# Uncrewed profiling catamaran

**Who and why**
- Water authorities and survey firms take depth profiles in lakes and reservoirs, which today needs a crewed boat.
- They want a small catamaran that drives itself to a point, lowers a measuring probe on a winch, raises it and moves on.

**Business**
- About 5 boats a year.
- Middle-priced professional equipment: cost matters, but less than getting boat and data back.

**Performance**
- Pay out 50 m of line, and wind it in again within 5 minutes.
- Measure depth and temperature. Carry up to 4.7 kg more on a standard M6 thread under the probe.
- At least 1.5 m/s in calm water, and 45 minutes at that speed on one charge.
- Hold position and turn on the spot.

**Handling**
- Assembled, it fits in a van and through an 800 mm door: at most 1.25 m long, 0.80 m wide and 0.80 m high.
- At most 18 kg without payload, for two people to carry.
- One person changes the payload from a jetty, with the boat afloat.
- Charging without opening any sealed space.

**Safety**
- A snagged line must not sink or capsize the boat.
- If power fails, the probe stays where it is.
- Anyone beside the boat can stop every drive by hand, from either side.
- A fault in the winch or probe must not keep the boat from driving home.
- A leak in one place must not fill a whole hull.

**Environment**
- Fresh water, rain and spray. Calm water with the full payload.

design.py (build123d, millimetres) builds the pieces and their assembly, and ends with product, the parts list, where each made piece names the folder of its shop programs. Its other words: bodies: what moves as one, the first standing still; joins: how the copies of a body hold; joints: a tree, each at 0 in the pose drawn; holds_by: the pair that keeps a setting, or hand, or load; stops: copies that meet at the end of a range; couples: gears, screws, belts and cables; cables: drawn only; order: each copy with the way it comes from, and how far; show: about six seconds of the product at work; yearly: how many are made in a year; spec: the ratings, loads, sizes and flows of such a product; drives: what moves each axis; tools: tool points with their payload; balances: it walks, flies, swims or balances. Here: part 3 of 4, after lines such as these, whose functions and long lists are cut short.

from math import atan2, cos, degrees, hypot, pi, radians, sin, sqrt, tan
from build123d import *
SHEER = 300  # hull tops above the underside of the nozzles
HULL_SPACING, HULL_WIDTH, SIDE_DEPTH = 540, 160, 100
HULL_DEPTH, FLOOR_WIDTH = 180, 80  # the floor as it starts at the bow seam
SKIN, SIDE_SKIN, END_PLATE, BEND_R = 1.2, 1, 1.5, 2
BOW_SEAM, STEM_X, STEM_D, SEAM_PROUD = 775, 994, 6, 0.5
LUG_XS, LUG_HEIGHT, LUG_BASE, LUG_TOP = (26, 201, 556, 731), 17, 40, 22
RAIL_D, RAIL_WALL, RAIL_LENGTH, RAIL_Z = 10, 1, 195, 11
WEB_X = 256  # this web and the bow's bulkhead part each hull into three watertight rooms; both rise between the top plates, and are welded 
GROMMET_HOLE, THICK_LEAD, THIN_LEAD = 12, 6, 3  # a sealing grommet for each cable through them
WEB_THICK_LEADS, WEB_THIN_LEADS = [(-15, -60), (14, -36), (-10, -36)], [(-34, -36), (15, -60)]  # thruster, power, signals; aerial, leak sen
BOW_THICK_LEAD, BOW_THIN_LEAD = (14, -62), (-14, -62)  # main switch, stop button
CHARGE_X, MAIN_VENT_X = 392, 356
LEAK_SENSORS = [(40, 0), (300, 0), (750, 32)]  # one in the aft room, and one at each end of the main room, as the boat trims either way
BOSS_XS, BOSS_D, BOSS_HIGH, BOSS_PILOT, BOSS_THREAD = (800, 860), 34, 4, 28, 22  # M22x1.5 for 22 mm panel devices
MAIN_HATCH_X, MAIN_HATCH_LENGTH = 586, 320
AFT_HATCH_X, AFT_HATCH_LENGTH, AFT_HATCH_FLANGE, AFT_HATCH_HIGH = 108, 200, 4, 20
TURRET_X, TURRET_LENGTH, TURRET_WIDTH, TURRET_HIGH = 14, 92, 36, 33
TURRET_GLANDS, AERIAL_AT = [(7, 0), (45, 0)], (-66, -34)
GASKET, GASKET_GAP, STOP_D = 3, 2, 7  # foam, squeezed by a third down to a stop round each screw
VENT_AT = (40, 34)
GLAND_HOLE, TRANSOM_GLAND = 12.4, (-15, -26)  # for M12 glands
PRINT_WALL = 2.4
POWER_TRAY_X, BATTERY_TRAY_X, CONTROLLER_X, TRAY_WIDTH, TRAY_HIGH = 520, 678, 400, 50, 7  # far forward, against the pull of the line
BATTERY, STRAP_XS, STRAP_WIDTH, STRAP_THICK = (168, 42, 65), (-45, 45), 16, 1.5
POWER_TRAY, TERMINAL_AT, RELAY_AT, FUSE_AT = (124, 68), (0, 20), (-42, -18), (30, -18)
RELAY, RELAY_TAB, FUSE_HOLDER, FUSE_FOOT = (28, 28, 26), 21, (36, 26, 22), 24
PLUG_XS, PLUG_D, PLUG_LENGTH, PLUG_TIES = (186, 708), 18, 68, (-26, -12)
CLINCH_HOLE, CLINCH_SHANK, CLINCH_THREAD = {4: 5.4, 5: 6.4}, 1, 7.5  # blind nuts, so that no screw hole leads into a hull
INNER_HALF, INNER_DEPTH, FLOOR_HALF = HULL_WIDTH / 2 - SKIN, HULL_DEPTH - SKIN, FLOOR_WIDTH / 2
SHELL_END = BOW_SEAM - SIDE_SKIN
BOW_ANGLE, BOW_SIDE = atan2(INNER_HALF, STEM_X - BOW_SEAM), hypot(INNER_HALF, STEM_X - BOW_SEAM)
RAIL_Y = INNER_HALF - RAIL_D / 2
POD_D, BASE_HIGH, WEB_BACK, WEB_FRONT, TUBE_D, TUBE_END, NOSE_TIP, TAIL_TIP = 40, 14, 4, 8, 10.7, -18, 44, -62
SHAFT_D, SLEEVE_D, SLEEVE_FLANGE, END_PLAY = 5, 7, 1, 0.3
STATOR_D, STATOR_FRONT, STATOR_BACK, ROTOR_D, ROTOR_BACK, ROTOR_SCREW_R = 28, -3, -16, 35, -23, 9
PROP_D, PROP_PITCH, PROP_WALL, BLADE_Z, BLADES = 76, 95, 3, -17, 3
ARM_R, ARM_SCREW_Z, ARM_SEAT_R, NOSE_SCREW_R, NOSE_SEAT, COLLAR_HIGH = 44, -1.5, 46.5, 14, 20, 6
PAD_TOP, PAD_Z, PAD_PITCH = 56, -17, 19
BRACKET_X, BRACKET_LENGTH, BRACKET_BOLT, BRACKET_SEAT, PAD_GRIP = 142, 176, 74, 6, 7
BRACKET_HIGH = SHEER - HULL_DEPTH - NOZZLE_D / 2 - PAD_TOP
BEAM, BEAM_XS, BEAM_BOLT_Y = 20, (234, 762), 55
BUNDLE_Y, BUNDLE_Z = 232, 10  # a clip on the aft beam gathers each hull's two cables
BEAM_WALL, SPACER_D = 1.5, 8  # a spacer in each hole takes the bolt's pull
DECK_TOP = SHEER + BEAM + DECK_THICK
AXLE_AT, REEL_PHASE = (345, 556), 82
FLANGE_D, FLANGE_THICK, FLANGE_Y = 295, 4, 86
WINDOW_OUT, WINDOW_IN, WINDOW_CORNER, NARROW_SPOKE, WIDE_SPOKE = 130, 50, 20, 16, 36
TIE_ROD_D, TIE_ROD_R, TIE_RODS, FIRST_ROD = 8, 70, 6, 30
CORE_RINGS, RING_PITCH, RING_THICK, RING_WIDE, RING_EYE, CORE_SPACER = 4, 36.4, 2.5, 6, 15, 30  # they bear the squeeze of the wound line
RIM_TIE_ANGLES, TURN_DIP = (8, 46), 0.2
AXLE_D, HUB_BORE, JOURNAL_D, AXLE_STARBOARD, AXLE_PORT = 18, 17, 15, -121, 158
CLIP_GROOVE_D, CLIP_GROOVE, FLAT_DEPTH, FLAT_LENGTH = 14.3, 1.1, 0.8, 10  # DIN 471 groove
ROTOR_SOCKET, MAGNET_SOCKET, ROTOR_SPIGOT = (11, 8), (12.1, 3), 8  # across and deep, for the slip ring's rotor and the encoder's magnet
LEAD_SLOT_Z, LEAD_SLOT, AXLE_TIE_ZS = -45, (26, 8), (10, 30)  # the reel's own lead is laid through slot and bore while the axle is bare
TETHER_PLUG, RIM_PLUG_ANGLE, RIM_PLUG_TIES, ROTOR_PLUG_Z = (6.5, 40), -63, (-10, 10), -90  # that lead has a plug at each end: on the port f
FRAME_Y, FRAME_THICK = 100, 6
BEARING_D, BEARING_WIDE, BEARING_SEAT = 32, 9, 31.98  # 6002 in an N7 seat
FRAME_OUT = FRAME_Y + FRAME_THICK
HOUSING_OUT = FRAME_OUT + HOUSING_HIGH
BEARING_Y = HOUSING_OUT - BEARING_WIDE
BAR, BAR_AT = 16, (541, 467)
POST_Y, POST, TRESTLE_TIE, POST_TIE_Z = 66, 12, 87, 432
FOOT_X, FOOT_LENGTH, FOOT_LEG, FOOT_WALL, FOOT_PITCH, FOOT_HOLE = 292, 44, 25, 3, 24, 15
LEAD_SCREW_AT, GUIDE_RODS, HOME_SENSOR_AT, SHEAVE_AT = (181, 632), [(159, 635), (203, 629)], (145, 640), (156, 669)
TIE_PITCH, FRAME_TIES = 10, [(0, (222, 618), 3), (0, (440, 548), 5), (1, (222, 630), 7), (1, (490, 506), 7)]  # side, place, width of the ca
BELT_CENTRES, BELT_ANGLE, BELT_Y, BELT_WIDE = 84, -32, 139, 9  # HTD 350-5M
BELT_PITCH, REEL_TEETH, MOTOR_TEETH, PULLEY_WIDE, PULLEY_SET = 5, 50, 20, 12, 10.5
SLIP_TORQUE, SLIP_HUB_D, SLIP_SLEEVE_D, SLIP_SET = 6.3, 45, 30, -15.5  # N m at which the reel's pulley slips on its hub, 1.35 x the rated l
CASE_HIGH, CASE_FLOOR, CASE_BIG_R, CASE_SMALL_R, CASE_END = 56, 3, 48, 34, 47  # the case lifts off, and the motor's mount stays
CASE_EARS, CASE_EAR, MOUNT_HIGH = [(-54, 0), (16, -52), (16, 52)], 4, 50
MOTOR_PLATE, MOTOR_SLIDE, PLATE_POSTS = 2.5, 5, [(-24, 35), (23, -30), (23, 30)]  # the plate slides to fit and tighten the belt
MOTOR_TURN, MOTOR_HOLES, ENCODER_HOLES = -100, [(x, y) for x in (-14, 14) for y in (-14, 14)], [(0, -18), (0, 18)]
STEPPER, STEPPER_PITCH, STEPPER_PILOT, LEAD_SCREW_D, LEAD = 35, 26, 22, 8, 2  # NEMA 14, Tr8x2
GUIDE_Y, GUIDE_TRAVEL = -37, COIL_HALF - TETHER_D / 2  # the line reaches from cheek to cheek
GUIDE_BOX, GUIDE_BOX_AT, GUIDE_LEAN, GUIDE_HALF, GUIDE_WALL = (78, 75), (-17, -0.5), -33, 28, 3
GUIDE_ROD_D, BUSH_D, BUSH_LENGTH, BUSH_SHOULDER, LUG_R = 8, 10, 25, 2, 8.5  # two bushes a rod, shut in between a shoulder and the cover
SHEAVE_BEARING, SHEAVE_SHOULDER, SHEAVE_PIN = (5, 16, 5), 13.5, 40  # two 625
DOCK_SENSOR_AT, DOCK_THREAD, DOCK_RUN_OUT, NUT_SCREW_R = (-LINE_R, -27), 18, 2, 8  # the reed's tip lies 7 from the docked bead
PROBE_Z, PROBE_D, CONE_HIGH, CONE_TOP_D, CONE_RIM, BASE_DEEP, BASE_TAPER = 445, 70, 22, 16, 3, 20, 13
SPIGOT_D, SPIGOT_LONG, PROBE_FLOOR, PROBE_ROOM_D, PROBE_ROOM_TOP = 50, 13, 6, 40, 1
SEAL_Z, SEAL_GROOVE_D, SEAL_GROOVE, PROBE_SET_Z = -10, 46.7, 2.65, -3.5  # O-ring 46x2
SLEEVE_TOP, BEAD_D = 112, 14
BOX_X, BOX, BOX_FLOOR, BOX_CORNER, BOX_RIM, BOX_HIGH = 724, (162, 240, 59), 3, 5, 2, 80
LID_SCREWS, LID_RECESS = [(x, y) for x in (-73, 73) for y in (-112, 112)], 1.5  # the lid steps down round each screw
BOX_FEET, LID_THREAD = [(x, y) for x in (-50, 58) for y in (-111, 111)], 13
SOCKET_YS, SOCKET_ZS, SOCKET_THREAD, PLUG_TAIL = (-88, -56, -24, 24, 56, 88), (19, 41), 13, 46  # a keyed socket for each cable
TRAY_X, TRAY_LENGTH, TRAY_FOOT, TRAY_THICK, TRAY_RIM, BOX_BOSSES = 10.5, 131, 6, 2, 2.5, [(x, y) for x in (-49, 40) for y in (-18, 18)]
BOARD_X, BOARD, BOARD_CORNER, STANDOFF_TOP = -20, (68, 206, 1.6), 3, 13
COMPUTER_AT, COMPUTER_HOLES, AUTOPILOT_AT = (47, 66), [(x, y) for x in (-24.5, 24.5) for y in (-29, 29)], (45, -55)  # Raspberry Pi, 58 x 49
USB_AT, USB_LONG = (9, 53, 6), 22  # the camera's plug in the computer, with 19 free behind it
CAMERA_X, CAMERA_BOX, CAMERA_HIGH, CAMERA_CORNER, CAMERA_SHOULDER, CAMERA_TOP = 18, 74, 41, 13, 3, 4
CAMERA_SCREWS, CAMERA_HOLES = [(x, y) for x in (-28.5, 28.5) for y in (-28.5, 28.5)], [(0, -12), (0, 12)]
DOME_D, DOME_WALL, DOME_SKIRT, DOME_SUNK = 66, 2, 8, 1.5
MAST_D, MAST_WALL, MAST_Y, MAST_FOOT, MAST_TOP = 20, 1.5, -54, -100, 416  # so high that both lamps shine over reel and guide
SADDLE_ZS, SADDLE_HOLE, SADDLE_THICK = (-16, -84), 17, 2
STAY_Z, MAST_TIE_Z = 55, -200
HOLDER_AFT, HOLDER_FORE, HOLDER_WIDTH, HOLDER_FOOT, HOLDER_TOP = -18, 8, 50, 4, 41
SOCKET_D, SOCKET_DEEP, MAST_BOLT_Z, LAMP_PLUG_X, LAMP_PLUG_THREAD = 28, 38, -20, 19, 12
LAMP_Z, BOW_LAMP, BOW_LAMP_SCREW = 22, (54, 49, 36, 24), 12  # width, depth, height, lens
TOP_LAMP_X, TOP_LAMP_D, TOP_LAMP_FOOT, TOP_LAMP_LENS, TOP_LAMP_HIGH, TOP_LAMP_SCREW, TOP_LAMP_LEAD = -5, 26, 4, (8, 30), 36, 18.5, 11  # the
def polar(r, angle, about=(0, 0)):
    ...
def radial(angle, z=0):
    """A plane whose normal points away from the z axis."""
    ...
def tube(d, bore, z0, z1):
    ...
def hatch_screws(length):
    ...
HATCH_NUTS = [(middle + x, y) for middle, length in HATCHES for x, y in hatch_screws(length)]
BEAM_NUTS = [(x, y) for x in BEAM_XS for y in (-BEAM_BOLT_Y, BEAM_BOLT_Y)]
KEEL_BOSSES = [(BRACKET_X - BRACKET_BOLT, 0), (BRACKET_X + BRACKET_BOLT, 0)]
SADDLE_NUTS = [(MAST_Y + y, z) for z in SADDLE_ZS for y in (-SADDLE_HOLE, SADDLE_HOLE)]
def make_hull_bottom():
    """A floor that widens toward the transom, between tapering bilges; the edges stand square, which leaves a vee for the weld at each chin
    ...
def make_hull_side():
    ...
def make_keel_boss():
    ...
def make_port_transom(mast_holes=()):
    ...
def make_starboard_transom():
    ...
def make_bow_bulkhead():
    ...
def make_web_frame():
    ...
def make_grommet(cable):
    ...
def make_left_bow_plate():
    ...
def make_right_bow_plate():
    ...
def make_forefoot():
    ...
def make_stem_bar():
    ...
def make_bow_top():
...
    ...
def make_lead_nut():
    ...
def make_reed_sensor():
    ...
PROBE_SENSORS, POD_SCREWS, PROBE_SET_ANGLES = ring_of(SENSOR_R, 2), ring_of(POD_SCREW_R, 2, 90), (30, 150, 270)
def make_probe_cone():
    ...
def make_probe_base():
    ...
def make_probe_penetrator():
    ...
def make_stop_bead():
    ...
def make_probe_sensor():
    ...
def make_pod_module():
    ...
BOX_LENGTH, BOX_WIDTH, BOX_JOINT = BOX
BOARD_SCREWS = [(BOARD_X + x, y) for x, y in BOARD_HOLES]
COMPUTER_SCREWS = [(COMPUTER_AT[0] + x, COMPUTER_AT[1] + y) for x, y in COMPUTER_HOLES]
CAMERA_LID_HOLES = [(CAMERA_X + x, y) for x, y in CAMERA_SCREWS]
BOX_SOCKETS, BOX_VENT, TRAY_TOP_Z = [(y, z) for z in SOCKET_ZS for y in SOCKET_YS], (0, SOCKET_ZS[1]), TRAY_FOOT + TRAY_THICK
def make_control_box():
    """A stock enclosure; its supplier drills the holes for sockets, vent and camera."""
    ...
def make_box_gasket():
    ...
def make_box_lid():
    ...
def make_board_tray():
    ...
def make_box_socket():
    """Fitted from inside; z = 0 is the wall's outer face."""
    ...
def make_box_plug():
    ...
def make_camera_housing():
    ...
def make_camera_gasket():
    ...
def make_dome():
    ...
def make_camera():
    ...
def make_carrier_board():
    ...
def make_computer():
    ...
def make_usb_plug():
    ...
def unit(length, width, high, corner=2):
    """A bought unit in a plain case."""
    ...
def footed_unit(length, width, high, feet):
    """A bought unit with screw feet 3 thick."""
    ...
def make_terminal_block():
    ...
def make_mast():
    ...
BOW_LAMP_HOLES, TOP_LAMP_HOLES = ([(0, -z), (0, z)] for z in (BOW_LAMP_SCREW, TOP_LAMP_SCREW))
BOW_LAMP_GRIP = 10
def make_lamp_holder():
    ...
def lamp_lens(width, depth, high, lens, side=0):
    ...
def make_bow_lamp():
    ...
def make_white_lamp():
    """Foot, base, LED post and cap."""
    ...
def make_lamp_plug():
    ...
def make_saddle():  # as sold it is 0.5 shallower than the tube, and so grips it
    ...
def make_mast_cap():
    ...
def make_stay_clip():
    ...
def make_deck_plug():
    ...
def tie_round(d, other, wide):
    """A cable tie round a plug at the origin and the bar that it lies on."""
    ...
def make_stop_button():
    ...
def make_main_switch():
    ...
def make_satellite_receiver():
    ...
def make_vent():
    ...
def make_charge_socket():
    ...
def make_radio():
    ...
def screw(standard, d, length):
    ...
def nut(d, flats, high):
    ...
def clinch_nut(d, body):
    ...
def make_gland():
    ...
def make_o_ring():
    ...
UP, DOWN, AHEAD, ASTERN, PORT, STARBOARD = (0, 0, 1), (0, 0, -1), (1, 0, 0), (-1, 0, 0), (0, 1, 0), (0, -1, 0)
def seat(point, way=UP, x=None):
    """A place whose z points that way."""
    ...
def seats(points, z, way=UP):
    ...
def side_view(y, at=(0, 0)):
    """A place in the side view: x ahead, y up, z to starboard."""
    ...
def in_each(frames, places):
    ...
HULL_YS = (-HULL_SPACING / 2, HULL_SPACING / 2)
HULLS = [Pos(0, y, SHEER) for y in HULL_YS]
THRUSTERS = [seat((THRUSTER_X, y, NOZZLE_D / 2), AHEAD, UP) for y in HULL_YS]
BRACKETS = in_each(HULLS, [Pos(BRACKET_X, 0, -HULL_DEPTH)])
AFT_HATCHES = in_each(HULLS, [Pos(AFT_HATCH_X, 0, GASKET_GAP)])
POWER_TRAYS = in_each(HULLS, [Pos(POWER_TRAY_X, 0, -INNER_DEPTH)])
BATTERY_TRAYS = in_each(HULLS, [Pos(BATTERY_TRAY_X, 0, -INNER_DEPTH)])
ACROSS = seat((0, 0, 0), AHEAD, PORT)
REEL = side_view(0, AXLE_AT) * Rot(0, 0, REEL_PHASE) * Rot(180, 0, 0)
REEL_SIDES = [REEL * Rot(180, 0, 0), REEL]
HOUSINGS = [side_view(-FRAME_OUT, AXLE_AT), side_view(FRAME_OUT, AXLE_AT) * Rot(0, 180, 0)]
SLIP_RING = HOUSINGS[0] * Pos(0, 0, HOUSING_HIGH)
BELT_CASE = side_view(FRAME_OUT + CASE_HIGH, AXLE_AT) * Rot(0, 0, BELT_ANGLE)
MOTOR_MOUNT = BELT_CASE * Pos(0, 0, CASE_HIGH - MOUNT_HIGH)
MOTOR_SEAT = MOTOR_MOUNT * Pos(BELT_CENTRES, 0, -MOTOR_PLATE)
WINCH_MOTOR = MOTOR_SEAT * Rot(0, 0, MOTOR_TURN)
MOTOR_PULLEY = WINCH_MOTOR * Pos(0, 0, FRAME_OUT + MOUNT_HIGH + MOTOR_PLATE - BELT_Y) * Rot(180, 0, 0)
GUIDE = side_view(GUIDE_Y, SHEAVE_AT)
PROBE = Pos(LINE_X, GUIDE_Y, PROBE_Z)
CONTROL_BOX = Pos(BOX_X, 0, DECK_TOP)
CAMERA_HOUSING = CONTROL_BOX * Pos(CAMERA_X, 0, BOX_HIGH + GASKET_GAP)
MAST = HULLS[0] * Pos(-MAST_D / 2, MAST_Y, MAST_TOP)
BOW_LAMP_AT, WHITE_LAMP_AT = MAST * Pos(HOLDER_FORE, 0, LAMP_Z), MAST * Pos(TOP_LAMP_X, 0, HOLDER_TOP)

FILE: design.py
PLUG_Y, PLUG_Z = HULL_YS[0] - RAIL_Y, SHEER + RAIL_Z + (RAIL_D + PLUG_D) / 2
GLAND_SEATS = ([(place, END_PLATE) for place in in_each(HULLS, [seat((0, *TRANSOM_GLAND), ASTERN)])]
               + [(place, PRINT_WALL) for place in in_each(AFT_HATCHES, seats(TURRET_GLANDS, TURRET_HIGH))])
*SOCKET_SEATS, BOX_VENT_SEAT = [CONTROL_BOX * seat((-BOX_LENGTH / 2, y, z), ASTERN, PORT) for y, z in BOX_SOCKETS + [BOX_VENT]]
VENT_SEATS = ([(place * Pos(*VENT_AT, AFT_HATCH_HIGH), PRINT_WALL) for place in AFT_HATCHES] + [(hull * Pos(MAIN_VENT_X, 0, 0), SKIN) for hull in HULLS]
              + [(BOX_VENT_SEAT, PRINT_WALL)])
THICK_GROMMETS, THIN_GROMMETS = (in_each(HULLS, [seat((WEB_X + SIDE_SKIN / 2, *at), AHEAD) for at in web] + [seat((SHELL_END + SIDE_SKIN / 2, *bow), AHEAD)])
                                 for web, bow in ((WEB_THICK_LEADS, BOW_THICK_LEAD), (WEB_THIN_LEADS, BOW_THIN_LEAD)))
COMPUTER = CONTROL_BOX * Pos(*COMPUTER_AT, STANDOFF_TOP) * Rot(0, 0, 180)
RIM_PLUG = REEL * Rot(0, 0, RIM_PLUG_ANGLE) * seat(((FLANGE_D / 2 + WINDOW_OUT) / 2, 0, FLANGE_Y - TETHER_PLUG[0] / 2), PORT, AHEAD)
FRAME_SEATS = [(-FRAME_OUT, STARBOARD), (FRAME_OUT, PORT)]

if __name__ == "__main__":
    hull_bottom, hull_side, bulkhead, web = make_hull_bottom(), make_hull_side(), make_bow_bulkhead(), make_web_frame()
    left_bow, right_bow = make_left_bow_plate(), make_right_bow_plate()
    forefoot, stem, bow_top, bow_boss, hull_top, rail = make_forefoot(), make_stem_bar(), make_bow_top(), make_bow_boss(), make_hull_top(), make_grab_rail()
    aft_top, main_hatch, main_gasket, aft_hatch, aft_gasket = make_aft_top(), make_main_hatch(), make_main_hatch_gasket(), make_aft_hatch(), make_aft_hatch_gasket()
    battery_tray, power_tray, battery, strap = make_battery_tray(), make_power_tray(), unit(*BATTERY, 1), band(TRAY_WIDTH, BATTERY[2], STRAP_WIDTH, STRAP_THICK)
    terminals, relay, fuse, controller = make_terminal_block(), footed_unit(*RELAY, RELAY_FEET), footed_unit(*FUSE_HOLDER, FUSE_FEET), unit(60, 30, 12)
    stop_button, main_switch, gland, gland_nut = make_stop_button(), make_main_switch(), make_gland(), nut(12, 17, 5)
    nozzle, stator_base, nose, bracket, collar = make_nozzle(), make_stator_base(), make_nose_cone(), make_thruster_bracket(), make_shaft_collar()
    stator, rotor, sleeve = make_motor_stator(), make_motor_rotor(), flanged_sleeve(SHAFT_D, SLEEVE_D, 11, 5)
    beam, foot, flange, tie_rod, hub, housing = make_cross_beam(), make_foot_angle(), make_reel_flange(), make_tie_rod(), make_reel_hub(), make_bearing_housing()
    inner_ring, outer_ring = tube(20.4, JOURNAL_D, 0, BEARING_WIDE), tube(BEARING_D, 21, 0, BEARING_WIDE)
    small_inner, small_outer = tube(8.5, SHEAVE_BEARING[0], 0, SHEAVE_BEARING[2]), tube(SHEAVE_BEARING[1], 9, 0, SHEAVE_BEARING[2])
    bumper = tube(14, GUIDE_ROD_D + 0.1, 0, FRAME_Y - GUIDE_TRAVEL - GUIDE_HALF)
    rim_tie, bush, reed = band(FLANGE_THICK, FLANGE_D / 2 - WINDOW_OUT + 0.1, 8, 1), tube(BUSH_D, GUIDE_ROD_D + 0.06, 0, BUSH_LENGTH), make_reed_sensor()
    spacer, hatch_spacer, vent = tube(SPACER_D, 5.3, BEAM_WALL, BEAM), tube(STOP_D, 4.3, 0, GASKET_GAP), make_vent()
    keel_boss, thick_grommet, thin_grommet, charge_socket, leak_sensor = make_keel_boss(), make_grommet(THICK_LEAD), make_grommet(THIN_LEAD), make_charge_socket(), unit(24, 12, 5)
    stave, core_ring, core_spacer, guide_rod = make_stave(), make_core_ring(), tube(10, TIE_ROD_D + 0.2, FLANGE_Y - CORE_SPACER, FLANGE_Y), make_guide_rod()
    box_socket, socket_nut, box_plug, axle_tie = make_box_socket(), nut(SOCKET_THREAD, 16, 3), make_box_plug(), tie_round(AXLE_D, THIN_LEAD, 2.5)
    reel_plug, tether_tie = tube(TETHER_PLUG[0], 0, -TETHER_PLUG[1] / 2, TETHER_PLUG[1] / 2), make_tether_tie()
    frame_ties = [seat((x, (2 * side - 1) * FRAME_Y, z), FRAME_SEATS[side][1], AHEAD) * band(TIE_PITCH - 3.1, FRAME_THICK + wide, 2.5, 0.8) for side, (x, z), wide in FRAME_TIES]
    bundle_clip, sensor, saddle, plug, plug_tie = make_bundle_clip(), make_probe_sensor(), make_saddle(), make_deck_plug(), tie_round(PLUG_D, RAIL_D, 4.8)
    m3 = {length: screw("ISO7380", 3, length) for length in (6, 8, 10, 12, 16)}
    m4 = {length: screw("ISO7380", 4, length) for length in (8, 10, 12, 16, 20, 25, 35)}
    m5 = {length: screw("ISO7380", 5, length) for length in (16, 25, 40)}
    m2_5, lid_screw = screw("ISO4762", 2.5, 6), screw("ISO10642", 4, 30)
    set_m3, set_m4, set_m5 = screw("ISO4026", 3, 3), screw("ISO4026", 4, 12), screw("ISO4026", 5, 6)
    tapping, long_tapping = screw("TAPPING", 2.9, 9.5), screw("TAPPING", 2.9, 13)
    clinch_m4, clinch_m5, lock_m4, lock_m5 = clinch_nut(4, 7.9), clinch_nut(5, 8.7), nut(4, 7, 5), nut(5, 8, 6.2)
    washer_m4, washer_m5 = tube(9, 4.3, 0, 0.8), tube(10, 5.3, 0, 1)
    insert_m2_5, insert_m3, insert_m4 = tube(3.5, 2.5, -4, 0), tube(4, 3, -5, 0), tube(5, 4, -8, 0)
    along_bow, under_deck = (cos(BOW_ANGLE), sin(BOW_ANGLE)), SHEER + BEAM

    assembly = Compound(children=[
        *[hull * hull_bottom for hull in HULLS],  # Hull bottom
        *[hull * side_view(y) * hull_side for hull in HULLS for y in (-INNER_HALF, INNER_HALF + SIDE_SKIN)],  # Hull side
        HULLS[0] * ACROSS * make_starboard_transom(),  # Starboard transom-1
        HULLS[1] * ACROSS * make_port_transom(),  # Port transom-1
        *[hull * Pos(SHELL_END, 0, 0) * ACROSS * bulkhead for hull in HULLS],  # Bow bulkhead
        *[hull * Pos(WEB_X, 0, 0) * ACROSS * web for hull in HULLS],  # Web frame
        *[hull * seat((BOW_SEAM, INNER_HALF, -SIDE_DEPTH), (-along_bow[1], -along_bow[0], 0), (along_bow[0], -along_bow[1], 0)) * left_bow for hull in HULLS],  # Left bow plate
        *[hull * seat((BOW_SEAM, -INNER_HALF, -SIDE_DEPTH), (along_bow[1], -along_bow[0], 0), (*along_bow, 0)) * right_bow for hull in HULLS],  # Right bow plate
        *[hull * Pos(BOW_SEAM, 0, -HULL_DEPTH) * forefoot for hull in HULLS],  # Forefoot
        *[hull * Pos(STEM_X + STEM_D / 2 / along_bow[0], 0, -SIDE_DEPTH) * stem for hull in HULLS],  # Stem bar
        *[hull * Pos(BOW_SEAM, 0, -SKIN) * bow_top for hull in HULLS],  # Bow top
        *[hull * Pos(x, 0, 0) * bow_boss for hull in HULLS for x in BOSS_XS],  # Bow boss
        *[hull * Pos(0, 0, -SKIN) * hull_top for hull in HULLS],  # Hull top
        *[hull * Pos(0, 0, -SKIN) * aft_top for hull in HULLS],  # Aft top
        *[hull * seat((sum(lugs) / 2, y, RAIL_Z), AHEAD) * rail for hull in HULLS for lugs in (LUG_XS[:2], LUG_XS[2:]) for y in (-RAIL_Y, RAIL_Y)],  # Grab rail
        *[place * clinch_m4 for place in in_each(HULLS, seats(HATCH_NUTS, -SKIN, DOWN))],  # Hatch nut
        *[place * clinch_m5 for place in in_each(HULLS, seats(BEAM_NUTS, -SKIN, DOWN))],  # Beam nut
        *[place * keel_boss for place in in_each(HULLS, seats(KEEL_BOSSES, -INNER_DEPTH))],  # Keel boss
        *[HULLS[0] * seat((END_PLATE, y, z), AHEAD) * clinch_m4 for y, z in SADDLE_NUTS],  # Saddle nut
        *[hull * Pos(MAIN_HATCH_X, 0, (GASKET_GAP - GASKET) / 2) * main_gasket for hull in HULLS],  # Main hatch gasket
        *[hull * Pos(MAIN_HATCH_X + x, y, 0) * hatch_spacer for hull in HULLS for x, y in hatch_screws(MAIN_HATCH_LENGTH)],  # Hatch spacer
        *[hull * Pos(MAIN_HATCH_X, 0, GASKET_GAP) * main_hatch for hull in HULLS],  # Main hatch
        *[hull * Pos(MAIN_HATCH_X + x, y, GASKET_GAP + SKIN) * m4[8] for hull in HULLS for x, y in hatch_screws(MAIN_HATCH_LENGTH)],  # Main hatch screw
        *[hull * Pos(AFT_HATCH_X, 0, (GASKET_GAP - GASKET) / 2) * aft_gasket for hull in HULLS],  # Aft hatch gasket
        *[place * aft_hatch for place in AFT_HATCHES],  # Aft hatch
        *[place * m4[12] for place in in_each(AFT_HATCHES, seats(hatch_screws(AFT_HATCH_LENGTH), AFT_HATCH_FLANGE))],  # Aft hatch screw
        AFT_HATCHES[0] * Pos(*AERIAL_AT, AFT_HATCH_HIGH) * make_satellite_receiver(),  # Satellite receiver-1
        AFT_HATCHES[1] * Pos(*AERIAL_AT, AFT_HATCH_HIGH) * make_radio(),  # Radio-1
        *[place * seat((*AERIAL_AT, AFT_HATCH_HIGH - PRINT_WALL), DOWN) * gland_nut for place in AFT_HATCHES],  # Aerial nut
        *[place * vent for place, _ in VENT_SEATS],  # Vent
        *[place * seat((0, 0, -wall), DOWN, AHEAD) * gland_nut for place, wall in VENT_SEATS],  # Vent nut
        *[hull * Pos(CHARGE_X, 0, 0) * charge_socket for hull in HULLS],  # Charge socket
        *[hull * seat((CHARGE_X, 0, -SKIN), DOWN) * gland_nut for hull in HULLS],  # Charge nut
        *[place * thick_grommet for place in THICK_GROMMETS],  # Grommet
        *[place * thin_grommet for place in THIN_GROMMETS],  # Small grommet
        *[hull * Pos(x, y, -INNER_DEPTH) * leak_sensor for hull in HULLS for x, y in LEAK_SENSORS],  # Leak sensor
        *[place * gland for place, _ in GLAND_SEATS],  # Gland
        *[place * seat((0, 0, -wall), DOWN, AHEAD) * gland_nut for place, wall in GLAND_SEATS],  # Gland nut
        *[hull * Pos(BOSS_XS[0], 0, BOSS_HIGH) * stop_button for hull in HULLS],  # Stop button
        *[hull * Pos(BOSS_XS[1], 0, BOSS_HIGH) * main_switch for hull in HULLS],  # Main switch
        *[place * battery_tray for place in BATTERY_TRAYS],  # Battery tray
        *[place * Pos(0, 0, 4) * battery for place in BATTERY_TRAYS],  # Battery
        *[place * Pos(x, 0, 4) * strap for place in BATTERY_TRAYS for x in STRAP_XS],  # Battery strap
        *[place * power_tray for place in POWER_TRAYS],  # Power tray
        *[place * Pos(*TERMINAL_AT, TRAY_HIGH) * terminals for place in POWER_TRAYS],  # Terminal block
        *[place * Pos(*RELAY_AT, TRAY_HIGH) * relay for place in POWER_TRAYS],  # Drive relay
        *[place * Pos(*FUSE_AT, TRAY_HIGH) * fuse for place in POWER_TRAYS],  # Fuse holder
        *[place * tapping for place in in_each(POWER_TRAYS, seats(TRAY_SCREWS, TRAY_HIGH + 3))],  # Tray screw
        *[hull * Pos(CONTROLLER_X, 0, -INNER_DEPTH) * controller for hull in HULLS],  # Speed controller

        *[place * nozzle for place in THRUSTERS],  # Nozzle
        *[place * stator_base for place in THRUSTERS],  # Stator base
        *[place * nose for place in THRUSTERS],  # Nose cone
        *[place * stator for place in THRUSTERS],  # Thruster stator
        *[place * rotor for place in THRUSTERS],  # Thruster rotor
        THRUSTERS[0] * make_starboard_propeller(),  # Starboard propeller-1
        THRUSTERS[1] * make_port_propeller(),  # Port propeller-1
        *[place * sleeve for place in in_each(THRUSTERS, [seat((0, 0, WEB_FRONT)), seat((0, 0, TUBE_END), DOWN)])],  # Thruster sleeve
        *[place * Pos(0, 0, COLLAR_Z) * collar for place in THRUSTERS],  # Shaft collar
        *[place * radial(COLLAR_ANGLE, COLLAR_Z + COLLAR_HIGH / 2).offset(SHAFT_D / 2 + 3).location * set_m3 for place in THRUSTERS],  # Collar screw
        *[place * m3[6] for place in in_each(THRUSTERS, seats(ROTOR_SCREWS, ROTOR_BACK - PROP_WALL, DOWN))],  # Propeller screw
        *[place * long_tapping for place in in_each(THRUSTERS, seats(NOSE_SCREWS, NOSE_SEAT))],  # Nose screw
        *[place * radial(angle, ARM_SCREW_Z).offset(ARM_SEAT_R).location * tapping for place in THRUSTERS for angle in ARM_ANGLES],  # Arm screw
        *[place * seat((PAD_TOP, y, z), AHEAD) * insert_m3 for place in THRUSTERS for y, z in PAD_HOLES],  # Pad insert
        *[place * bracket for place in BRACKETS],  # Thruster bracket
        *[place * m3[12] for place in in_each(BRACKETS, seats(BRACKET_HOLES, PAD_GRIP - BRACKET_HIGH))],  # Pad screw
        *[place * m5[16] for place in in_each(HULLS, seats(KEEL_BOSSES, -HULL_DEPTH - BRACKET_SEAT, DOWN))],  # Bracket bolt

        *[Pos(x, 0, SHEER + BEAM / 2) * beam for x in BEAM_XS],  # Cross beam
        *[Pos(x, y, SHEER) * spacer for x in BEAM_XS for y in BEAM_HOLES],  # Beam spacer
        *[place * m5[25] for place in in_each(HULLS, seats(BEAM_NUTS, BEAM))],  # Beam bolt
        *[Pos(BEAM_XS[0], side * BUNDLE_Y, under_deck) * bundle_clip for side in (-1, 1)],  # Bundle clip
        Pos(0, 0, under_deck) * make_deck(),  # Deck-1
        *[place * washer_m5 for place in seats(DECK_BOLTS, DECK_TOP)],  # Deck washer
        *[place * m5[40] for place in seats(DECK_BOLTS, DECK_TOP + 1)],  # Deck bolt
        *[place * lock_m5 for place in seats(DECK_BOLTS, SHEER, DOWN)],  # Deck nut
        *[Pos(FOOT_X, side * FRAME_Y, DECK_TOP) * Rot(0, 0, 90 + 90 * side) * foot for side in (-1, 1)],  # Foot angle
        *[place * m4[20] for place in seats(FOOT_BOLTS, DECK_TOP + FOOT_WALL)],  # Foot bolt
        *[place * washer_m4 for place in seats(FOOT_BOLTS + UNDER_DECK, under_deck, DOWN)],  # Underdeck washer
        *[place * lock_m4 for place in seats(FOOT_BOLTS, under_deck - 0.8, DOWN)],  # Foot nut
        *[place * m4[16] for place in seats(UNDER_DECK, under_deck - 0.8, DOWN)],  # Underdeck screw
        Pos(BAR_AT[0] - POST / 2, 0, DECK_TOP) * ACROSS * make_trestle(),  # Trestle-1
        *[place * insert_m4 for place in seats(POSTS, DECK_TOP, DOWN) + seats(POSTS, BAR_AT[1] - BAR / 2)],  # Trestle insert
        *[place * m4[25] for place in seats(POSTS, BAR_AT[1] + BAR / 2)],  # Trestle screw
        seat((BAR_AT[0] - POST / 2, POST_Y, POST_TIE_Z), AHEAD, UP) * band(POST, POST + 4, 2.5, 0.8),  # Post tie-1

        side_view(-FRAME_Y) * make_starboard_frame(),  # Starboard frame-1
        side_view(FRAME_OUT) * make_port_frame(),  # Port frame-1
        side_view(0, BAR_AT) * make_cross_bar(),  # Cross bar-1
        *[side_view(0, at) * guide_rod for at in GUIDE_RODS],  # Guide rod
        *[side_view(y, GUIDE_RODS[1]) * bumper for y in (-GUIDE_TRAVEL - GUIDE_HALF, FRAME_Y)],  # Bumper
        *[seat((BAR_AT[0], y, BAR_AT[1]), way) * m5[16] for y, way in FRAME_SEATS],  # Frame screw
        *[seat((x, y, z), way) * m4[16] for y, way in FRAME_SEATS for x, z in GUIDE_RODS],  # Guide rod screw
        *[seat((x, y, z), way) * m4[16] for y, way in FRAME_SEATS for x, z in FRAME_FOOT_HOLES],  # Frame foot screw
        *[seat((x, y, z), way) * seat((0, 0, -FRAME_THICK - FOOT_WALL), DOWN) * lock_m4 for y, way in FRAME_SEATS for x, z in FRAME_FOOT_HOLES],  # Frame foot nut
        *[place * housing for place in HOUSINGS],  # Bearing housing
        *[place * m3[12] for place in in_each(HOUSINGS, seats(HOUSING_SCREWS, -FRAME_THICK, DOWN))],  # Housing screw
        *[place * Pos(0, 0, BEARING_Y - FRAME_OUT) * outer_ring for place in HOUSINGS],  # Reel bearing outer ring
        *[place * Pos(0, 0, BEARING_Y) * inner_ring for place in REEL_SIDES],  # Reel bearing inner ring
        REEL * make_axle(),  # Axle-1
        REEL_SIDES[0] * Pos(0, 0, HOUSING_OUT) * make_circlip(),  # Circlip-1
        *[place * Pos(0, 0, FLANGE_Y) * hub for place in REEL_SIDES],  # Reel hub
        *[REEL * radial(0, z).offset(d / 2 - FLAT_DEPTH + 6).location * set_m5 for d, z in AXLE_FLATS],  # Axle set screw
        *[place * Pos(0, 0, FLANGE_Y) * flange for place in REEL_SIDES],  # Reel flange
        *[place * m4[10] for place in in_each(REEL_SIDES, seats(HUB_SCREWS, FLANGE_Y + FLANGE_THICK))],  # Hub screw
        *[REEL * Pos(x, y, 0) * tie_rod for x, y in TIE_ROD_PLACES],  # Tie rod
        *[place * m4[12] for place in in_each(REEL_SIDES, seats(TIE_ROD_PLACES, FLANGE_Y + FLANGE_THICK))],  # Tie rod screw
        *[REEL * Pos(0, 0, z) * core_ring for z in RING_ZS],  # Core ring
        *[place * core_spacer for place in in_each(REEL_SIDES, seats(TIE_ROD_PLACES, 0))],  # Core spacer
        *[REEL * Rot(0, 0, angle) * stave for angle in STAVE_ANGLES],  # Stave
        REEL * make_tether_coil(),  # Tether coil-1
        RIM_PLUG * reel_plug,  # Tether plug-1
        *[RIM_PLUG * Pos(0, 0, along) * tether_tie for along in RIM_PLUG_TIES],  # Tether tie
        REEL * Pos(0, 0, ROTOR_PLUG_Z) * reel_plug,  # Rotor plug-1
        *[REEL * Pos(0, 0, z) * axle_tie for z in AXLE_TIE_ZS],  # Axle tie

        *[REEL * Rot(0, 0, angle) * seat((WINDOW_OUT - 0.1, 0, FLANGE_Y + FLANGE_THICK / 2), AHEAD, PORT) * rim_tie for angle in RIM_TIE_ANGLES],  # Rim tie
        SLIP_RING * make_slip_ring(),  # Slip ring stator-1
        REEL_SIDES[0] * Pos(0, 0, -AXLE_STARBOARD) * make_slip_ring_rotor(),  # Slip ring rotor-1
        REEL_SIDES[0] * Pos(0, 0, -AXLE_STARBOARD) * tube(ROTOR_SOCKET[0] + 0.2, ROTOR_SPIGOT - 0.2, -ROTOR_SOCKET[1], 0),  # Rotor sleeve-1
        *[SLIP_RING * place * m3[8] for place in seats(SLIP_RING_SCREWS, 3)],  # Slip ring screw
        SLIP_RING * make_slip_ring_plug(),  # Slip ring plug-1
        REEL * Pos(0, 0, BELT_Y) * make_slip_hub(),  # Slip hub-1
        REEL * Pos(0, 0, BELT_Y) * make_reel_pulley(),  # Reel pulley-1
        REEL * Pos(0, 0, AXLE_PORT) * tube(MAGNET_SOCKET[0] - 0.1, 0, -MAGNET_SOCKET[1], 0),  # Encoder magnet-1
        BELT_CASE * make_belt_case(),  # Belt case-1
        *[BELT_CASE * place * m4[16] for place in seats(CASE_EARS, CASE_HIGH - CASE_EAR, DOWN)],  # Case screw
        *[BELT_CASE * place * lock_m4 for place in seats(CASE_EARS, CASE_HIGH + FRAME_THICK)],  # Case nut
        MOTOR_MOUNT * make_motor_mount(),  # Motor mount-1
        *[MOTOR_MOUNT * place * insert_m4 for place in seats(MOUNT_POSTS, 0, DOWN) + seats(MOUNT_POSTS, MOUNT_HIGH)],  # Mount insert
        *[MOTOR_MOUNT * place * m4[12] for place in seats(MOUNT_POSTS, MOUNT_HIGH + FRAME_THICK)],  # Mount screw
        *[MOTOR_MOUNT * place * m3[8] for place in seats(YOKE_SCREWS, YOKE_FACE, DOWN)],  # Yoke screw
        MOTOR_SEAT * make_motor_plate(),  # Motor plate-1
        *[MOTOR_SEAT * place * washer_m4 for place in seats(PLATE_POSTS, 0, DOWN)],  # Plate washer
        *[MOTOR_SEAT * place * m4[10] for place in seats(PLATE_POSTS, -0.8, DOWN)],  # Plate screw
        WINCH_MOTOR * make_winch_motor(),  # Winch motor-1
        WINCH_MOTOR * make_winch_motor_shaft(),  # Winch motor shaft-1
        *[WINCH_MOTOR * place * m4[8] for place in seats(MOTOR_HOLES, MOTOR_PLATE)],  # Gearbox screw
        MOTOR_PULLEY * make_motor_pulley(),  # Motor pulley-1
        MOTOR_PULLEY * radial(0, PULLEY_SET).offset(9).location * set_m5,  # Pulley set screw-1
        side_view(BELT_Y, AXLE_AT) * Rot(0, 0, BELT_ANGLE) * make_belt(),  # Belt-1
        BELT_CASE * make_reel_encoder(),  # Reel encoder-1
        *[BELT_CASE * place * m3[8] for place in seats(ENCODER_HOLES, CASE_FLOOR)],  # Encoder screw

        side_view(FRAME_OUT, LEAD_SCREW_AT) * make_guide_stepper(),  # Guide stepper-1
        side_view(FRAME_OUT, LEAD_SCREW_AT) * make_lead_screw(),  # Lead screw-1
        *[side_view(FRAME_Y, at) * m3[10] for at in STEPPER_SCREWS],  # Stepper screw
        side_view(-FRAME_Y, LEAD_SCREW_AT) * Rot(180, 0, 0) * flanged_sleeve(6, END_BUSH_D, 12, FRAME_THICK),  # Screw end bush-1
        side_view(FRAME_OUT + 1.6, HOME_SENSOR_AT) * Rot(180, 0, 0) * reed,  # Home sensor-1
        side_view(FRAME_OUT, HOME_SENSOR_AT) * Rot(180, 0, 0) * tube(16, 8.4, 0, 1.6),  # Sensor washer-1
        side_view(FRAME_Y, HOME_SENSOR_AT) * nut(8, 13, 4),  # Sensor nut-1
        frame_ties[0],  # Dock cable tie-1
        frame_ties[1],  # Probe cable tie-1
        *frame_ties[2:],  # Loom tie
        GUIDE * make_guide_housing(),  # Guide housing-1
        GUIDE * make_guide_cover(),  # Guide cover-1
        *[GUIDE * place * insert_m3 for place in seats([COVER_SCREW_AT, *NUT_SCREWS], -GUIDE_INNER, DOWN)],  # Guide insert
        GUIDE * seat((*COVER_SCREW_AT, -GUIDE_HALF), DOWN) * m3[8],  # Guide cover screw-1
        GUIDE * make_guide_cap(),  # Guide cap-1
        *[GUIDE * place * insert_m3 for place in seats(CAP_SCREWS, -GUIDE_INNER, DOWN)],  # Cap insert
        *[GUIDE * place * m3[8] for place in seats(CAP_SCREWS, -GUIDE_HALF, DOWN)],  # Cap screw
        GUIDE * make_guide_hood(),  # Guide hood-1
        *[GUIDE * seat((*HOOD_SCREW_AT, way[2] * HOOD_INNER), way) * insert_m3 for way in (UP, DOWN)],  # Hood insert
        *[GUIDE * seat((*HOOD_SCREW_AT, way[2] * GUIDE_HALF), way) * m3[8] for way in (UP, DOWN)],  # Hood screw
        GUIDE * Pos(*SCREW_IN_GUIDE, -GUIDE_HALF) * make_lead_nut(),  # Lead nut-1
        *[GUIDE * place * m3[12] for place in seats(NUT_SCREWS, -GUIDE_HALF - 3.5, DOWN)],  # Lead nut screw
        *[GUIDE * Pos(*at, z) * bush for z in (BUSH_LENGTH - GUIDE_INNER, -GUIDE_INNER) for at in RODS_IN_GUIDE],  # Guide bush
        GUIDE * Pos(*MAGNET_IN_GUIDE, -GUIDE_HALF) * tube(6, 0, 0, GUIDE_WALL),  # Home magnet-1
        GUIDE * Pos(*DOCK_SENSOR_AT, GUIDE_HALF) * reed,  # Dock sensor-1
        GUIDE * Pos(0, 0, -SHEAVE_PIN / 2) * tube(SHEAVE_BEARING[0], 0, 0, SHEAVE_PIN),  # Sheave pin-1
        *[GUIDE * Pos(0, 0, z) * small_inner for z in (-SHEAVE_BEARING[2], 0)],  # Sheave bearing inner ring
        *[GUIDE * Pos(0, 0, z) * small_outer for z in (-SHEAVE_BEARING[2], 0)],  # Sheave bearing outer ring
        GUIDE * make_sheave(),  # Sheave-1

        PROBE * make_probe_cone(),  # Probe cone-1
        PROBE * make_probe_base(),  # Probe base-1
        PROBE * Pos(0, 0, SEAL_Z) * make_o_ring(),  # Probe O-ring-1
        *[PROBE * radial(angle, PROBE_SET_Z).offset(PROBE_D / 2).location * set_m4 for angle in PROBE_SET_ANGLES],  # Probe set screw
        PROBE * seat((*PROBE_SENSORS[0], -BASE_DEEP), DOWN, PORT) * sensor,  # Pressure sensor-1
        PROBE * seat((*PROBE_SENSORS[1], -BASE_DEEP), DOWN, PORT) * sensor,  # Temperature sensor-1
        PROBE * Pos(0, 0, PROBE_ROOM_TOP) * make_pod_module(),  # Pod module-1
        *[PROBE * place * tapping for place in seats(POD_SCREWS, PROBE_ROOM_TOP - 1.6, DOWN)],  # Pod screw
        PROBE * Pos(0, 0, CONE_HIGH) * make_probe_penetrator(),  # Probe penetrator-1
        PROBE * Pos(0, 0, SLEEVE_TOP - BEAD_D / 2) * make_stop_bead(),  # Stop bead-1

        CONTROL_BOX * make_control_box(),  # Control box-1
        *[place * box_socket for place in SOCKET_SEATS],  # Box socket
        *[place * socket_nut for place in SOCKET_SEATS],  # Socket nut
        *[place * box_plug for place in SOCKET_SEATS],  # Box plug
        CONTROL_BOX * make_board_tray(),  # Board tray-1
        *[CONTROL_BOX * place * m3[6] for place in seats(BOX_BOSSES, TRAY_TOP_Z)],  # Board tray screw
        *[CONTROL_BOX * place * insert_m3 for place in seats(BOARD_SCREWS, STANDOFF_TOP)],  # Board insert
        *[CONTROL_BOX * place * insert_m2_5 for place in seats(COMPUTER_SCREWS, STANDOFF_TOP)],  # Computer insert
        CONTROL_BOX * Pos(BOARD_X, 0, STANDOFF_TOP) * make_carrier_board(),  # Carrier board-1
        *[CONTROL_BOX * place * m3[6] for place in seats(BOARD_SCREWS, STANDOFF_TOP + BOARD[2])],  # Board screw
        COMPUTER * make_computer(),  # Computer-1
        COMPUTER * seat(USB_AT, PORT, AHEAD) * make_usb_plug(),  # USB plug-1
        *[CONTROL_BOX * place * m2_5 for place in seats(COMPUTER_SCREWS, STANDOFF_TOP + 1.6)],  # Computer screw
        CONTROL_BOX * Pos(*AUTOPILOT_AT, TRAY_TOP_Z) * unit(39, 54, 18, 4),  # Autopilot-1
        CONTROL_BOX * make_box_gasket(),  # Box gasket-1
        CONTROL_BOX * make_box_lid(),  # Box lid-1
        *[CONTROL_BOX * place * lid_screw for place in seats(LID_SCREWS, BOX_HIGH - LID_RECESS)],  # Lid screw
        CONTROL_BOX * Pos(CAMERA_X, 0, BOX_HIGH) * make_camera_gasket(),  # Camera gasket-1
        CAMERA_HOUSING * make_camera_housing(),  # Camera housing-1
        *[CAMERA_HOUSING * place * insert_m3 for place in seats(CAMERA_SCREWS, -GASKET_GAP, DOWN)],  # Camera insert
        *[CONTROL_BOX * place * m3[8] for place in seats(CAMERA_LID_HOLES, BOX_HIGH - PRINT_WALL, DOWN)],  # Camera housing screw
        CAMERA_HOUSING * Pos(0, 0, CAMERA_HIGH) * make_camera(),  # Camera-1
        *[CAMERA_HOUSING * place * m3[8] for place in seats(CAMERA_HOLES, CAMERA_HIGH - CAMERA_TOP, DOWN)],  # Camera screw
        CAMERA_HOUSING * Pos(0, 0, CAMERA_HIGH - DOME_SUNK) * make_dome(),  # Dome-1

        MAST * make_mast(),  # Mast-1
        MAST * Pos(0, 0, MAST_FOOT - MAST_TOP) * make_mast_cap(),  # Mast cap-1
        *[MAST * Pos(0, 0, z - MAST_TOP) * saddle for z in SADDLE_ZS],  # Saddle
        *[HULLS[0] * seat((-SADDLE_THICK, y, z), ASTERN) * m4[8] for y, z in SADDLE_NUTS],  # Saddle screw
        MAST * Pos(0, 0, STAY_Z - MAST_TOP) * make_stay_clip(),  # Stay clip-1
        MAST * Pos(0, 0, MAST_TIE_Z) * tie_round(MAST_D, 4, 2.5),  # Mast tie-1
        MAST * make_lamp_holder(),  # Lamp holder-1
        MAST * seat((0, -SOCKET_D / 2 - 0.5, MAST_BOLT_Z), STARBOARD) * m4[35],  # Mast bolt-1
        MAST * seat((0, SOCKET_D / 2 + 0.5, MAST_BOLT_Z), PORT) * lock_m4,  # Mast nut-1
        MAST * Pos(LAMP_PLUG_X, 0, -SOCKET_DEEP) * Rot(180, 0, 0) * make_lamp_plug(),  # Lamp plug-1
        MAST * seat((HOLDER_AFT, 0, LAMP_Z), ASTERN, PORT) * unit(46, 13, 2),  # Reflector-1
        BOW_LAMP_AT * make_bow_lamp(),  # Bow lamp-1
        BOW_LAMP_AT * lamp_lens(*BOW_LAMP, side=-1),  # Green lens-1
        BOW_LAMP_AT * lamp_lens(*BOW_LAMP, side=1),  # Red lens-1
        *[BOW_LAMP_AT * seat((-BOW_LAMP_GRIP, y, z), ASTERN) * m4[16] for y, z in BOW_LAMP_HOLES],  # Bow lamp screw
        WHITE_LAMP_AT * make_white_lamp(),  # White lamp-1
        WHITE_LAMP_AT * tube(TOP_LAMP_D, TOP_LAMP_D - 5, *TOP_LAMP_LENS),  # White lens-1
        *[WHITE_LAMP_AT * place * insert_m4 for place in seats(TOP_LAMP_HOLES, 0)],  # Lamp insert
        *[WHITE_LAMP_AT * place * m4[12] for place in seats(TOP_LAMP_HOLES, TOP_LAMP_FOOT)],  # White lamp screw
        *[seat((x, PLUG_Y, PLUG_Z), AHEAD) * plug for x in PLUG_XS],  # Deck plug
        *[seat((x + along, PLUG_Y, PLUG_Z), AHEAD, DOWN) * plug_tie for x in PLUG_XS for along in PLUG_TIES],  # Plug tie
    ])


# ================================================================ Product
def each(name, count, first=0):
    return [f"{name}-{first + k + 1}" for k in range(count)]


def of_hull(name, side, count=1):
    return each(name, count, side * count)


def made(name, material, finish):
    return {name: {"folder": name.lower().replace(" ", "_"), "material": material, "finish": finish}}


def thread(male, d, pitch, start, end):
    return {"male": male, "d": d, "pitch": pitch, "from": list(start), "to": list(end)}


def bought(name, material, finish, grams, *threads):
    return {"bought": name, "material": material, "finish": finish, "grams": grams, **({"threads": list(threads)} if threads else {})}


def standard(size, *names, finish="stainless steel"):
    return {name: {"bought": size, "finish": finish, **({"material": "stainless steel 316"} if finish == "stainless steel" else {})} for name in names}


def blind_nut(d, pitch, grams):
    return bought(f"blind self-clinching nut M{d} with knurled clinching ring", "stainless steel 303", "stainless steel", grams, thread(False, d, pitch, (0, 0, -CLINCH_SHANK), (0, 0, CLINCH_THREAD - CLINCH_SHANK)))


def spot(place, point=(0, 0, 0)):
    return tuple(round(v, 3) for v in (place * Pos(*point)).position)


def heading(place, way=UP):
    return tuple(round(v, 5) for v in (place * Pos(*way)).position - place.position)


def put(names, way=None, travel=None, **more):
    return {"put": [names] if isinstance(names, str) else names, **({"from": way, "travel": travel} if way else {}), **more}


def group(name, steps, way=None, travel=None, **more):
    return [{"group": name, "steps": steps}, put("@" + name, way, travel, **more)]


def lead(d, finish, *points, body="boat"):
    """A cable through points; each is (x, y, z), or that and its direction, or a body's name and both."""
    points = [(body, p, None) if len(p) == 3 and not isinstance(p[0], str) else (body, *p) if len(p) == 2 else p for p in points]
    through = []
    for k, (on, at, way) in enumerate(points):
        before, here, after = (Vector(points[min(max(i, 0), len(points) - 1)][1]) for i in (k - 1, k, k + 1))
        way = Vector(way) if way else (here - before).normalized() + (after - here).normalized() if 0 < k < len(points) - 1 else after - before
        through.append([on, [round(v, 2) for v in at], [round(v, 3) for v in way.normalized()]])
    return {"d": d, "finish": finish, "through": through}


def within(place, *points):
    """Points of a cable that are given in a hull, a thruster or the box."""
    return [(spot(place, p[0]), heading(place, p[1])) if len(p) == 2 else spot(place, p) for p in points]


SHEET, HULL_GREY, TOP_GREY, BOX_WHITE, BLACK, WHITE = "aluminium 5052-H32", "#70747a paint", "#c6cad0 paint", "#e4e6ec paint", "#232126 plastic", "#e4e6ec plastic"
THRUSTER_MOTOR = "flooded brushless outrunner 14.8 V 350 W, 9 slots, 12 magnets, potted"
WINCH_GEARMOTOR = "sealed self-locking worm gear motor 12 V 5.3 A, 100:1, 60 rpm, 2.9 N m"  # 64 W in, 45 W at the motor's shaft, 18 W behind a worm of 40%; 7.2 N m at the reel
SLIP_CLUTCH = f"friction torque limiter 2 to 10 N m, set to {SLIP_TORQUE} N m, bore 15, with timing pulley HTD 5M, 50 teeth"
ENCLOSURE = "IP67 enclosure 240x160x80 with brass inserts"
GUIDE_MOTOR = "sealed NEMA 14 stepper motor 1 A 0.14 N m with lead screw Tr8x2"
SLIP_RING_UNIT, BICOLOUR_LAMP, WHITE_LAMP = "sealed slip ring, 4 ways, 2 A", "compact bicolour LED navigation lamp 12 V 2 W", "all-round white LED navigation lamp 12 V 1 W"
REED = bought("reed sensor M8", "PA6-GF30", BLACK, 6, thread(True, 8, 1.25, (0, 0, 0), (0, 0, -16)))
M12_STUD, M22_STUD = thread(True, 12, 1.5, (0, 0, 0), (0, 0, -9)), thread(True, BOSS_THREAD, 1.5, (0, 0, 0), (0, 0, -9))
M12_NUT = bought("gland lock nut M12x1.5", "PA6", BLACK, 1, thread(False, 12, 1.5, (0, 0, 0), (0, 0, 5)))
M6_STUD = thread(True, 6, 1, (0, 0, 0), (0, 0, -7))

PIECES = {
    **made("Hull bottom", SHEET, HULL_GREY), **made("Hull side", SHEET, HULL_GREY), **made("Starboard transom", SHEET, HULL_GREY), **made("Port transom", SHEET, HULL_GREY),
    **made("Left bow plate", SHEET, HULL_GREY), **made("Right bow plate", SHEET, HULL_GREY), **made("Forefoot", SHEET, HULL_GREY),
    **made("Bow bulkhead", SHEET, TOP_GREY), **made("Web frame", SHEET, TOP_GREY), **made("Bow top", SHEET, TOP_GREY), **made("Hull top", SHEET, TOP_GREY), **made("Aft top", SHEET, TOP_GREY),
    **made("Stem bar", "aluminium 6063-T6", TOP_GREY), **made("Grab rail", "aluminium 6063-T6", TOP_GREY), **made("Bow boss", "aluminium 6061-T6", TOP_GREY), **made("Keel boss", "aluminium 6061-T6", TOP_GREY),
    **made("Main hatch", SHEET, "aluminium"), **made("Aft hatch", "PA12", "#8e929c paint"),
    **made("Main hatch gasket", "foam", "black rubber"), **made("Aft hatch gasket", "foam", "black rubber"),
    **made("Battery tray", "PETG", BLACK), **made("Power tray", "PETG", BLACK),
    **made("Nozzle", "PA12", BLACK), **made("Stator base", "PA12", BLACK), **made("Nose cone", "PA12", BLACK), **made("Thruster bracket", "PA12", BLACK),
    **made("Starboard propeller", "PA12", BLACK), **made("Port propeller", "PA12", BLACK),
    **made("Cross beam", "aluminium 6063-T6", "aluminium"), **made("Deck", "plywood", "#5c2830 paint"), **made("Foot angle", "aluminium 6063-T6", "#232126 anodised"),
    **made("Trestle", "PETG", BLACK), **made("Cross bar", "aluminium 6061-T6", "#45454c anodised"), **made("Guide rod", "stainless steel 316", "stainless steel"),
    **made("Starboard frame", "acetal (POM)", BLACK), **made("Port frame", "acetal (POM)", BLACK), **made("Reel flange", "acetal (POM)", "#2a1f26 plastic"),
    **made("Stave", "PA12", BLACK), **made("Core ring", SHEET, "#232126 anodised"), **made("Motor mount", "PA12", BLACK), **made("Motor plate", SHEET, "#232126 anodised"),
    **made("Tie rod", "aluminium 6061-T6", "aluminium"), **made("Reel hub", "aluminium 6061-T6", "aluminium"), **made("Axle", "aluminium 6061-T6", "aluminium"),
    **made("Bearing housing", "aluminium 6061-T6", "#1f6fb0 anodised"), **made("Belt case", "PA12", BLACK),
    **made("Guide housing", "PA12", "#302e36 plastic"), **made("Guide cover", "PA12", "#302e36 plastic"), **made("Guide cap", "PA12", "#302e36 plastic"), **made("Guide hood", "PA12", "#8c8a88 plastic"), **made("Sheave", "acetal (POM)", WHITE),
    **made("Probe cone", "acetal (POM)", "#d0d4dc plastic"), **made("Probe base", "stainless steel 316", "stainless steel"),
    **made("Board tray", "PA12", WHITE), **made("Camera housing", "PA12", BOX_WHITE),
    **made("Camera gasket", "foam", "#b8bcc4 rubber"), **made("Carrier board", "FR4", "green plastic"),
    **made("Mast", "aluminium 6063-T6", "aluminium"), **made("Lamp holder", "PA12", BLACK),

    "Satellite receiver": bought("GNSS receiver with antenna, 5 V, M12 stud", "PC", BLACK, 35, M12_STUD),
    "Radio": bought("868 MHz telemetry radio with whip antenna, 5 V, M12 stud", "PC", BLACK, 25, M12_STUD),
    "Aerial nut": M12_NUT, "Gland nut": M12_NUT, "Gland": {"bought": "GLAND M12", "finish": BLACK},
    "Stop button": bought("emergency stop button 22 mm IP67, normally closed, 24 V 3 A", "PA6", "#d8283c plastic", 35, M22_STUD),
    "Main switch": bought("latching push switch 22 mm with sealing boot, IP67, 2 poles, 24 V 10 A", "PC", "#c8ccd4 plastic", 22, M22_STUD),
    "Battery": bought("lithium battery pack 14.8 V 10 Ah with 40 A protection and balancing board, thermistor and XT60 plug", "PVC", "#2850a0 plastic", 800),
    "Battery strap": bought("hook-and-loop battery strap 16 mm", "fabric", "black fabric", 6),
    "Terminal block": bought("spring terminal strip with push buttons and fixing flanges, 12 ways at 8 mm, 4 conductors to 1.5 mm2 a way, 18 A", "PA6", "#e07820 plastic", 36),
    "Drive relay": bought("relay 40 A, coil 12 V 1.6 W with diode", "PA6", BLACK, 32),
    "Fuse holder": bought("blade fuse holder with fuses 30 A, 10 A and 10 A", "PA6", BLACK, 24),
    "Speed controller": bought("potted brushless speed controller 30 A, 7 to 26 V, reversing", "aluminium 6061-T6", "#2850a0 paint", 35),
    "Thruster stator": bought(THRUSTER_MOTOR, "electrical steel M270-35A", "#3a5a3c paint", 45),
    "Thruster rotor": bought(THRUSTER_MOTOR, "stainless steel 430", "stainless steel", 62, *[thread(False, 3, 0.5, (x, y, ROTOR_BACK), (x, y, TUBE_END - SLEEVE_FLANGE)) for x, y in ROTOR_SCREWS]),
    "Thruster sleeve": bought("flanged plain bearing 5x7x5", "acetal (POM)", "#d8c890 plastic", 0.2),
    "Shaft collar": bought("shaft collar 5x11x6", "stainless steel 316", "stainless steel", 3,
                           thread(False, 3, 0.5, *[(*polar(r, COLLAR_ANGLE), COLLAR_HIGH / 2) for r in (5.5, SHAFT_D / 2)])),
    "Reel bearing outer ring": {"bought": "BEARING 6002", "material": "stainless steel 420"}, "Reel bearing inner ring": {"bought": "BEARING 6002", "material": "stainless steel 420"},
    "Sheave bearing outer ring": {"bought": "BEARING 625", "material": "stainless steel 420"}, "Sheave bearing inner ring": {"bought": "BEARING 625", "material": "stainless steel 420"},
    "Circlip": {**bought("circlip DIN 471 15x1", "stainless spring steel 301", "stainless steel", 1), "flexible": True},
    "Tether coil": bought("tether cable 4 mm, 2 copper pairs with aramid core, least bend radius 20, 54 m", "TPU", "#ee5a30 rubber", 700),
    "Rim tie": bought("cable tie 8 mm", "PA6", WHITE, 1), "Plug tie": bought("cable tie 4.8 mm", "PA6", BLACK, 1),
    "Slip ring stator": bought(SLIP_RING_UNIT, "aluminium 6061-T6", "#1c4a80 anodised", 45, thread(True, 20, 1, (0, 0, 31), (0, 0, 39))),
    "Slip ring rotor": bought(SLIP_RING_UNIT, "PBT-GF30", BLACK, 6), "Rotor sleeve": bought("rubber coupling sleeve 8x11x8", "silicone", "black rubber", 0.4),
    **dict.fromkeys(("Tether plug", "Rotor plug"), bought("sealed keyed in-line plug and socket M5, 4 poles, 1 A", "PA6", BLACK, 4)), "Core spacer": bought("spacer sleeve 10x8.2x30", "PA6", WHITE, 0.9),
    "Slip ring plug": bought("sealed plug M20x1, 4 poles", "aluminium 6061-T6", "#2a86c4 anodised", 22, thread(False, 20, 1, (0, 0, 31), (0, 0, 39))),
    "Slip hub": bought(SLIP_CLUTCH, "aluminium 6061-T6", "aluminium", 105, thread(False, 5, 0.8, (13, 0, SLIP_SET), (JOURNAL_D / 2, 0, SLIP_SET))),
    "Reel pulley": bought(SLIP_CLUTCH, "acetal (POM)", "#b0b4bc plastic", 66),
    "Motor pulley": bought("flanged timing pulley HTD 5M, 20 teeth, bore 8", "aluminium 6061-T6", "aluminium", 26, thread(False, 5, 0.8, (9.5, 0, PULLEY_SET), (4, 0, PULLEY_SET))),
    "Belt": bought("timing belt HTD 350-5M-9", "rubber CR", "black rubber", 12),
    "Winch motor": bought(WINCH_GEARMOTOR, "zinc", "#5a5862 paint", 440, *[thread(False, 4, 0.7, (x, y, 0), (x, y, -8)) for x, y in MOTOR_HOLES]),
    "Winch motor shaft": bought(WINCH_GEARMOTOR, "stainless steel 420", "stainless steel", 18),
    "Reel encoder": bought("potted magnetic encoder 5 V, 12 bit", "PBT-GF30", BLACK, 12, *[thread(False, 3, 0.5, (x, y, 0), (x, y, -6)) for x, y in ENCODER_HOLES]),
    "Encoder magnet": {"bought": "diametrically magnetised disc magnet 12x3", "finish": "chrome", "grams": 2.5},
    "Home magnet": {"bought": "MAGNET 6x3"}, "Home sensor": REED, "Dock sensor": REED,
    "Guide stepper": bought(GUIDE_MOTOR, "aluminium A380", "aluminium", 160, *[thread(False, 3, 0.5, (x, y, 0), (x, y, -5)) for x, y in STEPPER_HOLES]),
    "Lead screw": bought(GUIDE_MOTOR, "stainless steel 304", "stainless steel", 90, thread(True, LEAD_SCREW_D, LEAD, (0, 0, 3), (0, 0, FRAME_OUT + FRAME_Y - 2))),
    "Lead nut": bought("flanged lead screw nut Tr8x2", "phosphor bronze", "brass", 12, thread(False, LEAD_SCREW_D, LEAD, (0, 0, -9.5), (0, 0, GUIDE_WALL))),
    "Screw end bush": bought("flanged plain bearing 6x8x6", "acetal (POM)", "#d8c890 plastic", 0.3),
    "Beam spacer": bought("spacer sleeve 8x5.3x18.5", "aluminium 6061-T6", "aluminium", 1.4), "Mast cap": bought("ribbed tube plug 20 mm", "LDPE", BLACK, 2),

    "Bundle clip": bought("self-adhesive cable clip for two cables of 6", "PA6", BLACK, 1.5),
    "Bumper": bought("rod bumper 8x14x10", "PA6", BLACK, 1.2),
    "Guide bush": bought("plain bearing 8x10x25", "acetal (POM)", "#d8c890 plastic", 1),
    "Probe O-ring": {"bought": "ORING 46x2", "material": "rubber NBR"},
    "Pressure sensor": bought("pressure sensor 10 bar, M6 with seal, 3.3 V", "stainless steel 316", "stainless steel", 4, M6_STUD),
    "Temperature sensor": bought("temperature sensor, M6 with seal, 3.3 V", "stainless steel 316", "stainless steel", 4, M6_STUD),
    "Pod module": bought("RS-485 sensor transmitter module 9 to 24 V 0.3 W", "FR4", "green plastic", 6),
    "Probe penetrator": bought("potted cable penetrator M10 with seal and strain-relief sleeve", "stainless steel 316", "#3c3c44 paint", 15, thread(True, 10, 1.5, (0, 0, 0), (0, 0, -12))),
    "Stop bead": bought("line stop bead with ring magnet 12x6x6", "PA6", "#8c1c34 plastic", 5),
    "Control box": bought(f"base of {ENCLOSURE}", "ASA", WHITE, 295, *[thread(False, 4, 0.7, (x, y, BOX_JOINT), (x, y, BOX_JOINT - LID_THREAD)) for x, y in LID_SCREWS],
                          *[thread(False, 4, 0.7, (x, y, 0), (x, y, 9.6)) for x, y in BOX_FEET], *[thread(False, 3, 0.5, (x, y, TRAY_FOOT), (x, y, 1.2)) for x, y in BOX_BOSSES]),
    "Box lid": bought(f"lid of {ENCLOSURE}", "ASA", WHITE, 150), "Box gasket": bought("foam cord seal 2 mm", "foam", "#b8bcc4 rubber", 1),
    "Box socket": bought("keyed panel socket SP13 with seal, IP68, 2 to 9 poles, to 13 A", "PA6", BLACK, 3, thread(True, SOCKET_THREAD, 1, (0, 0, 0), (0, 0, 9))),
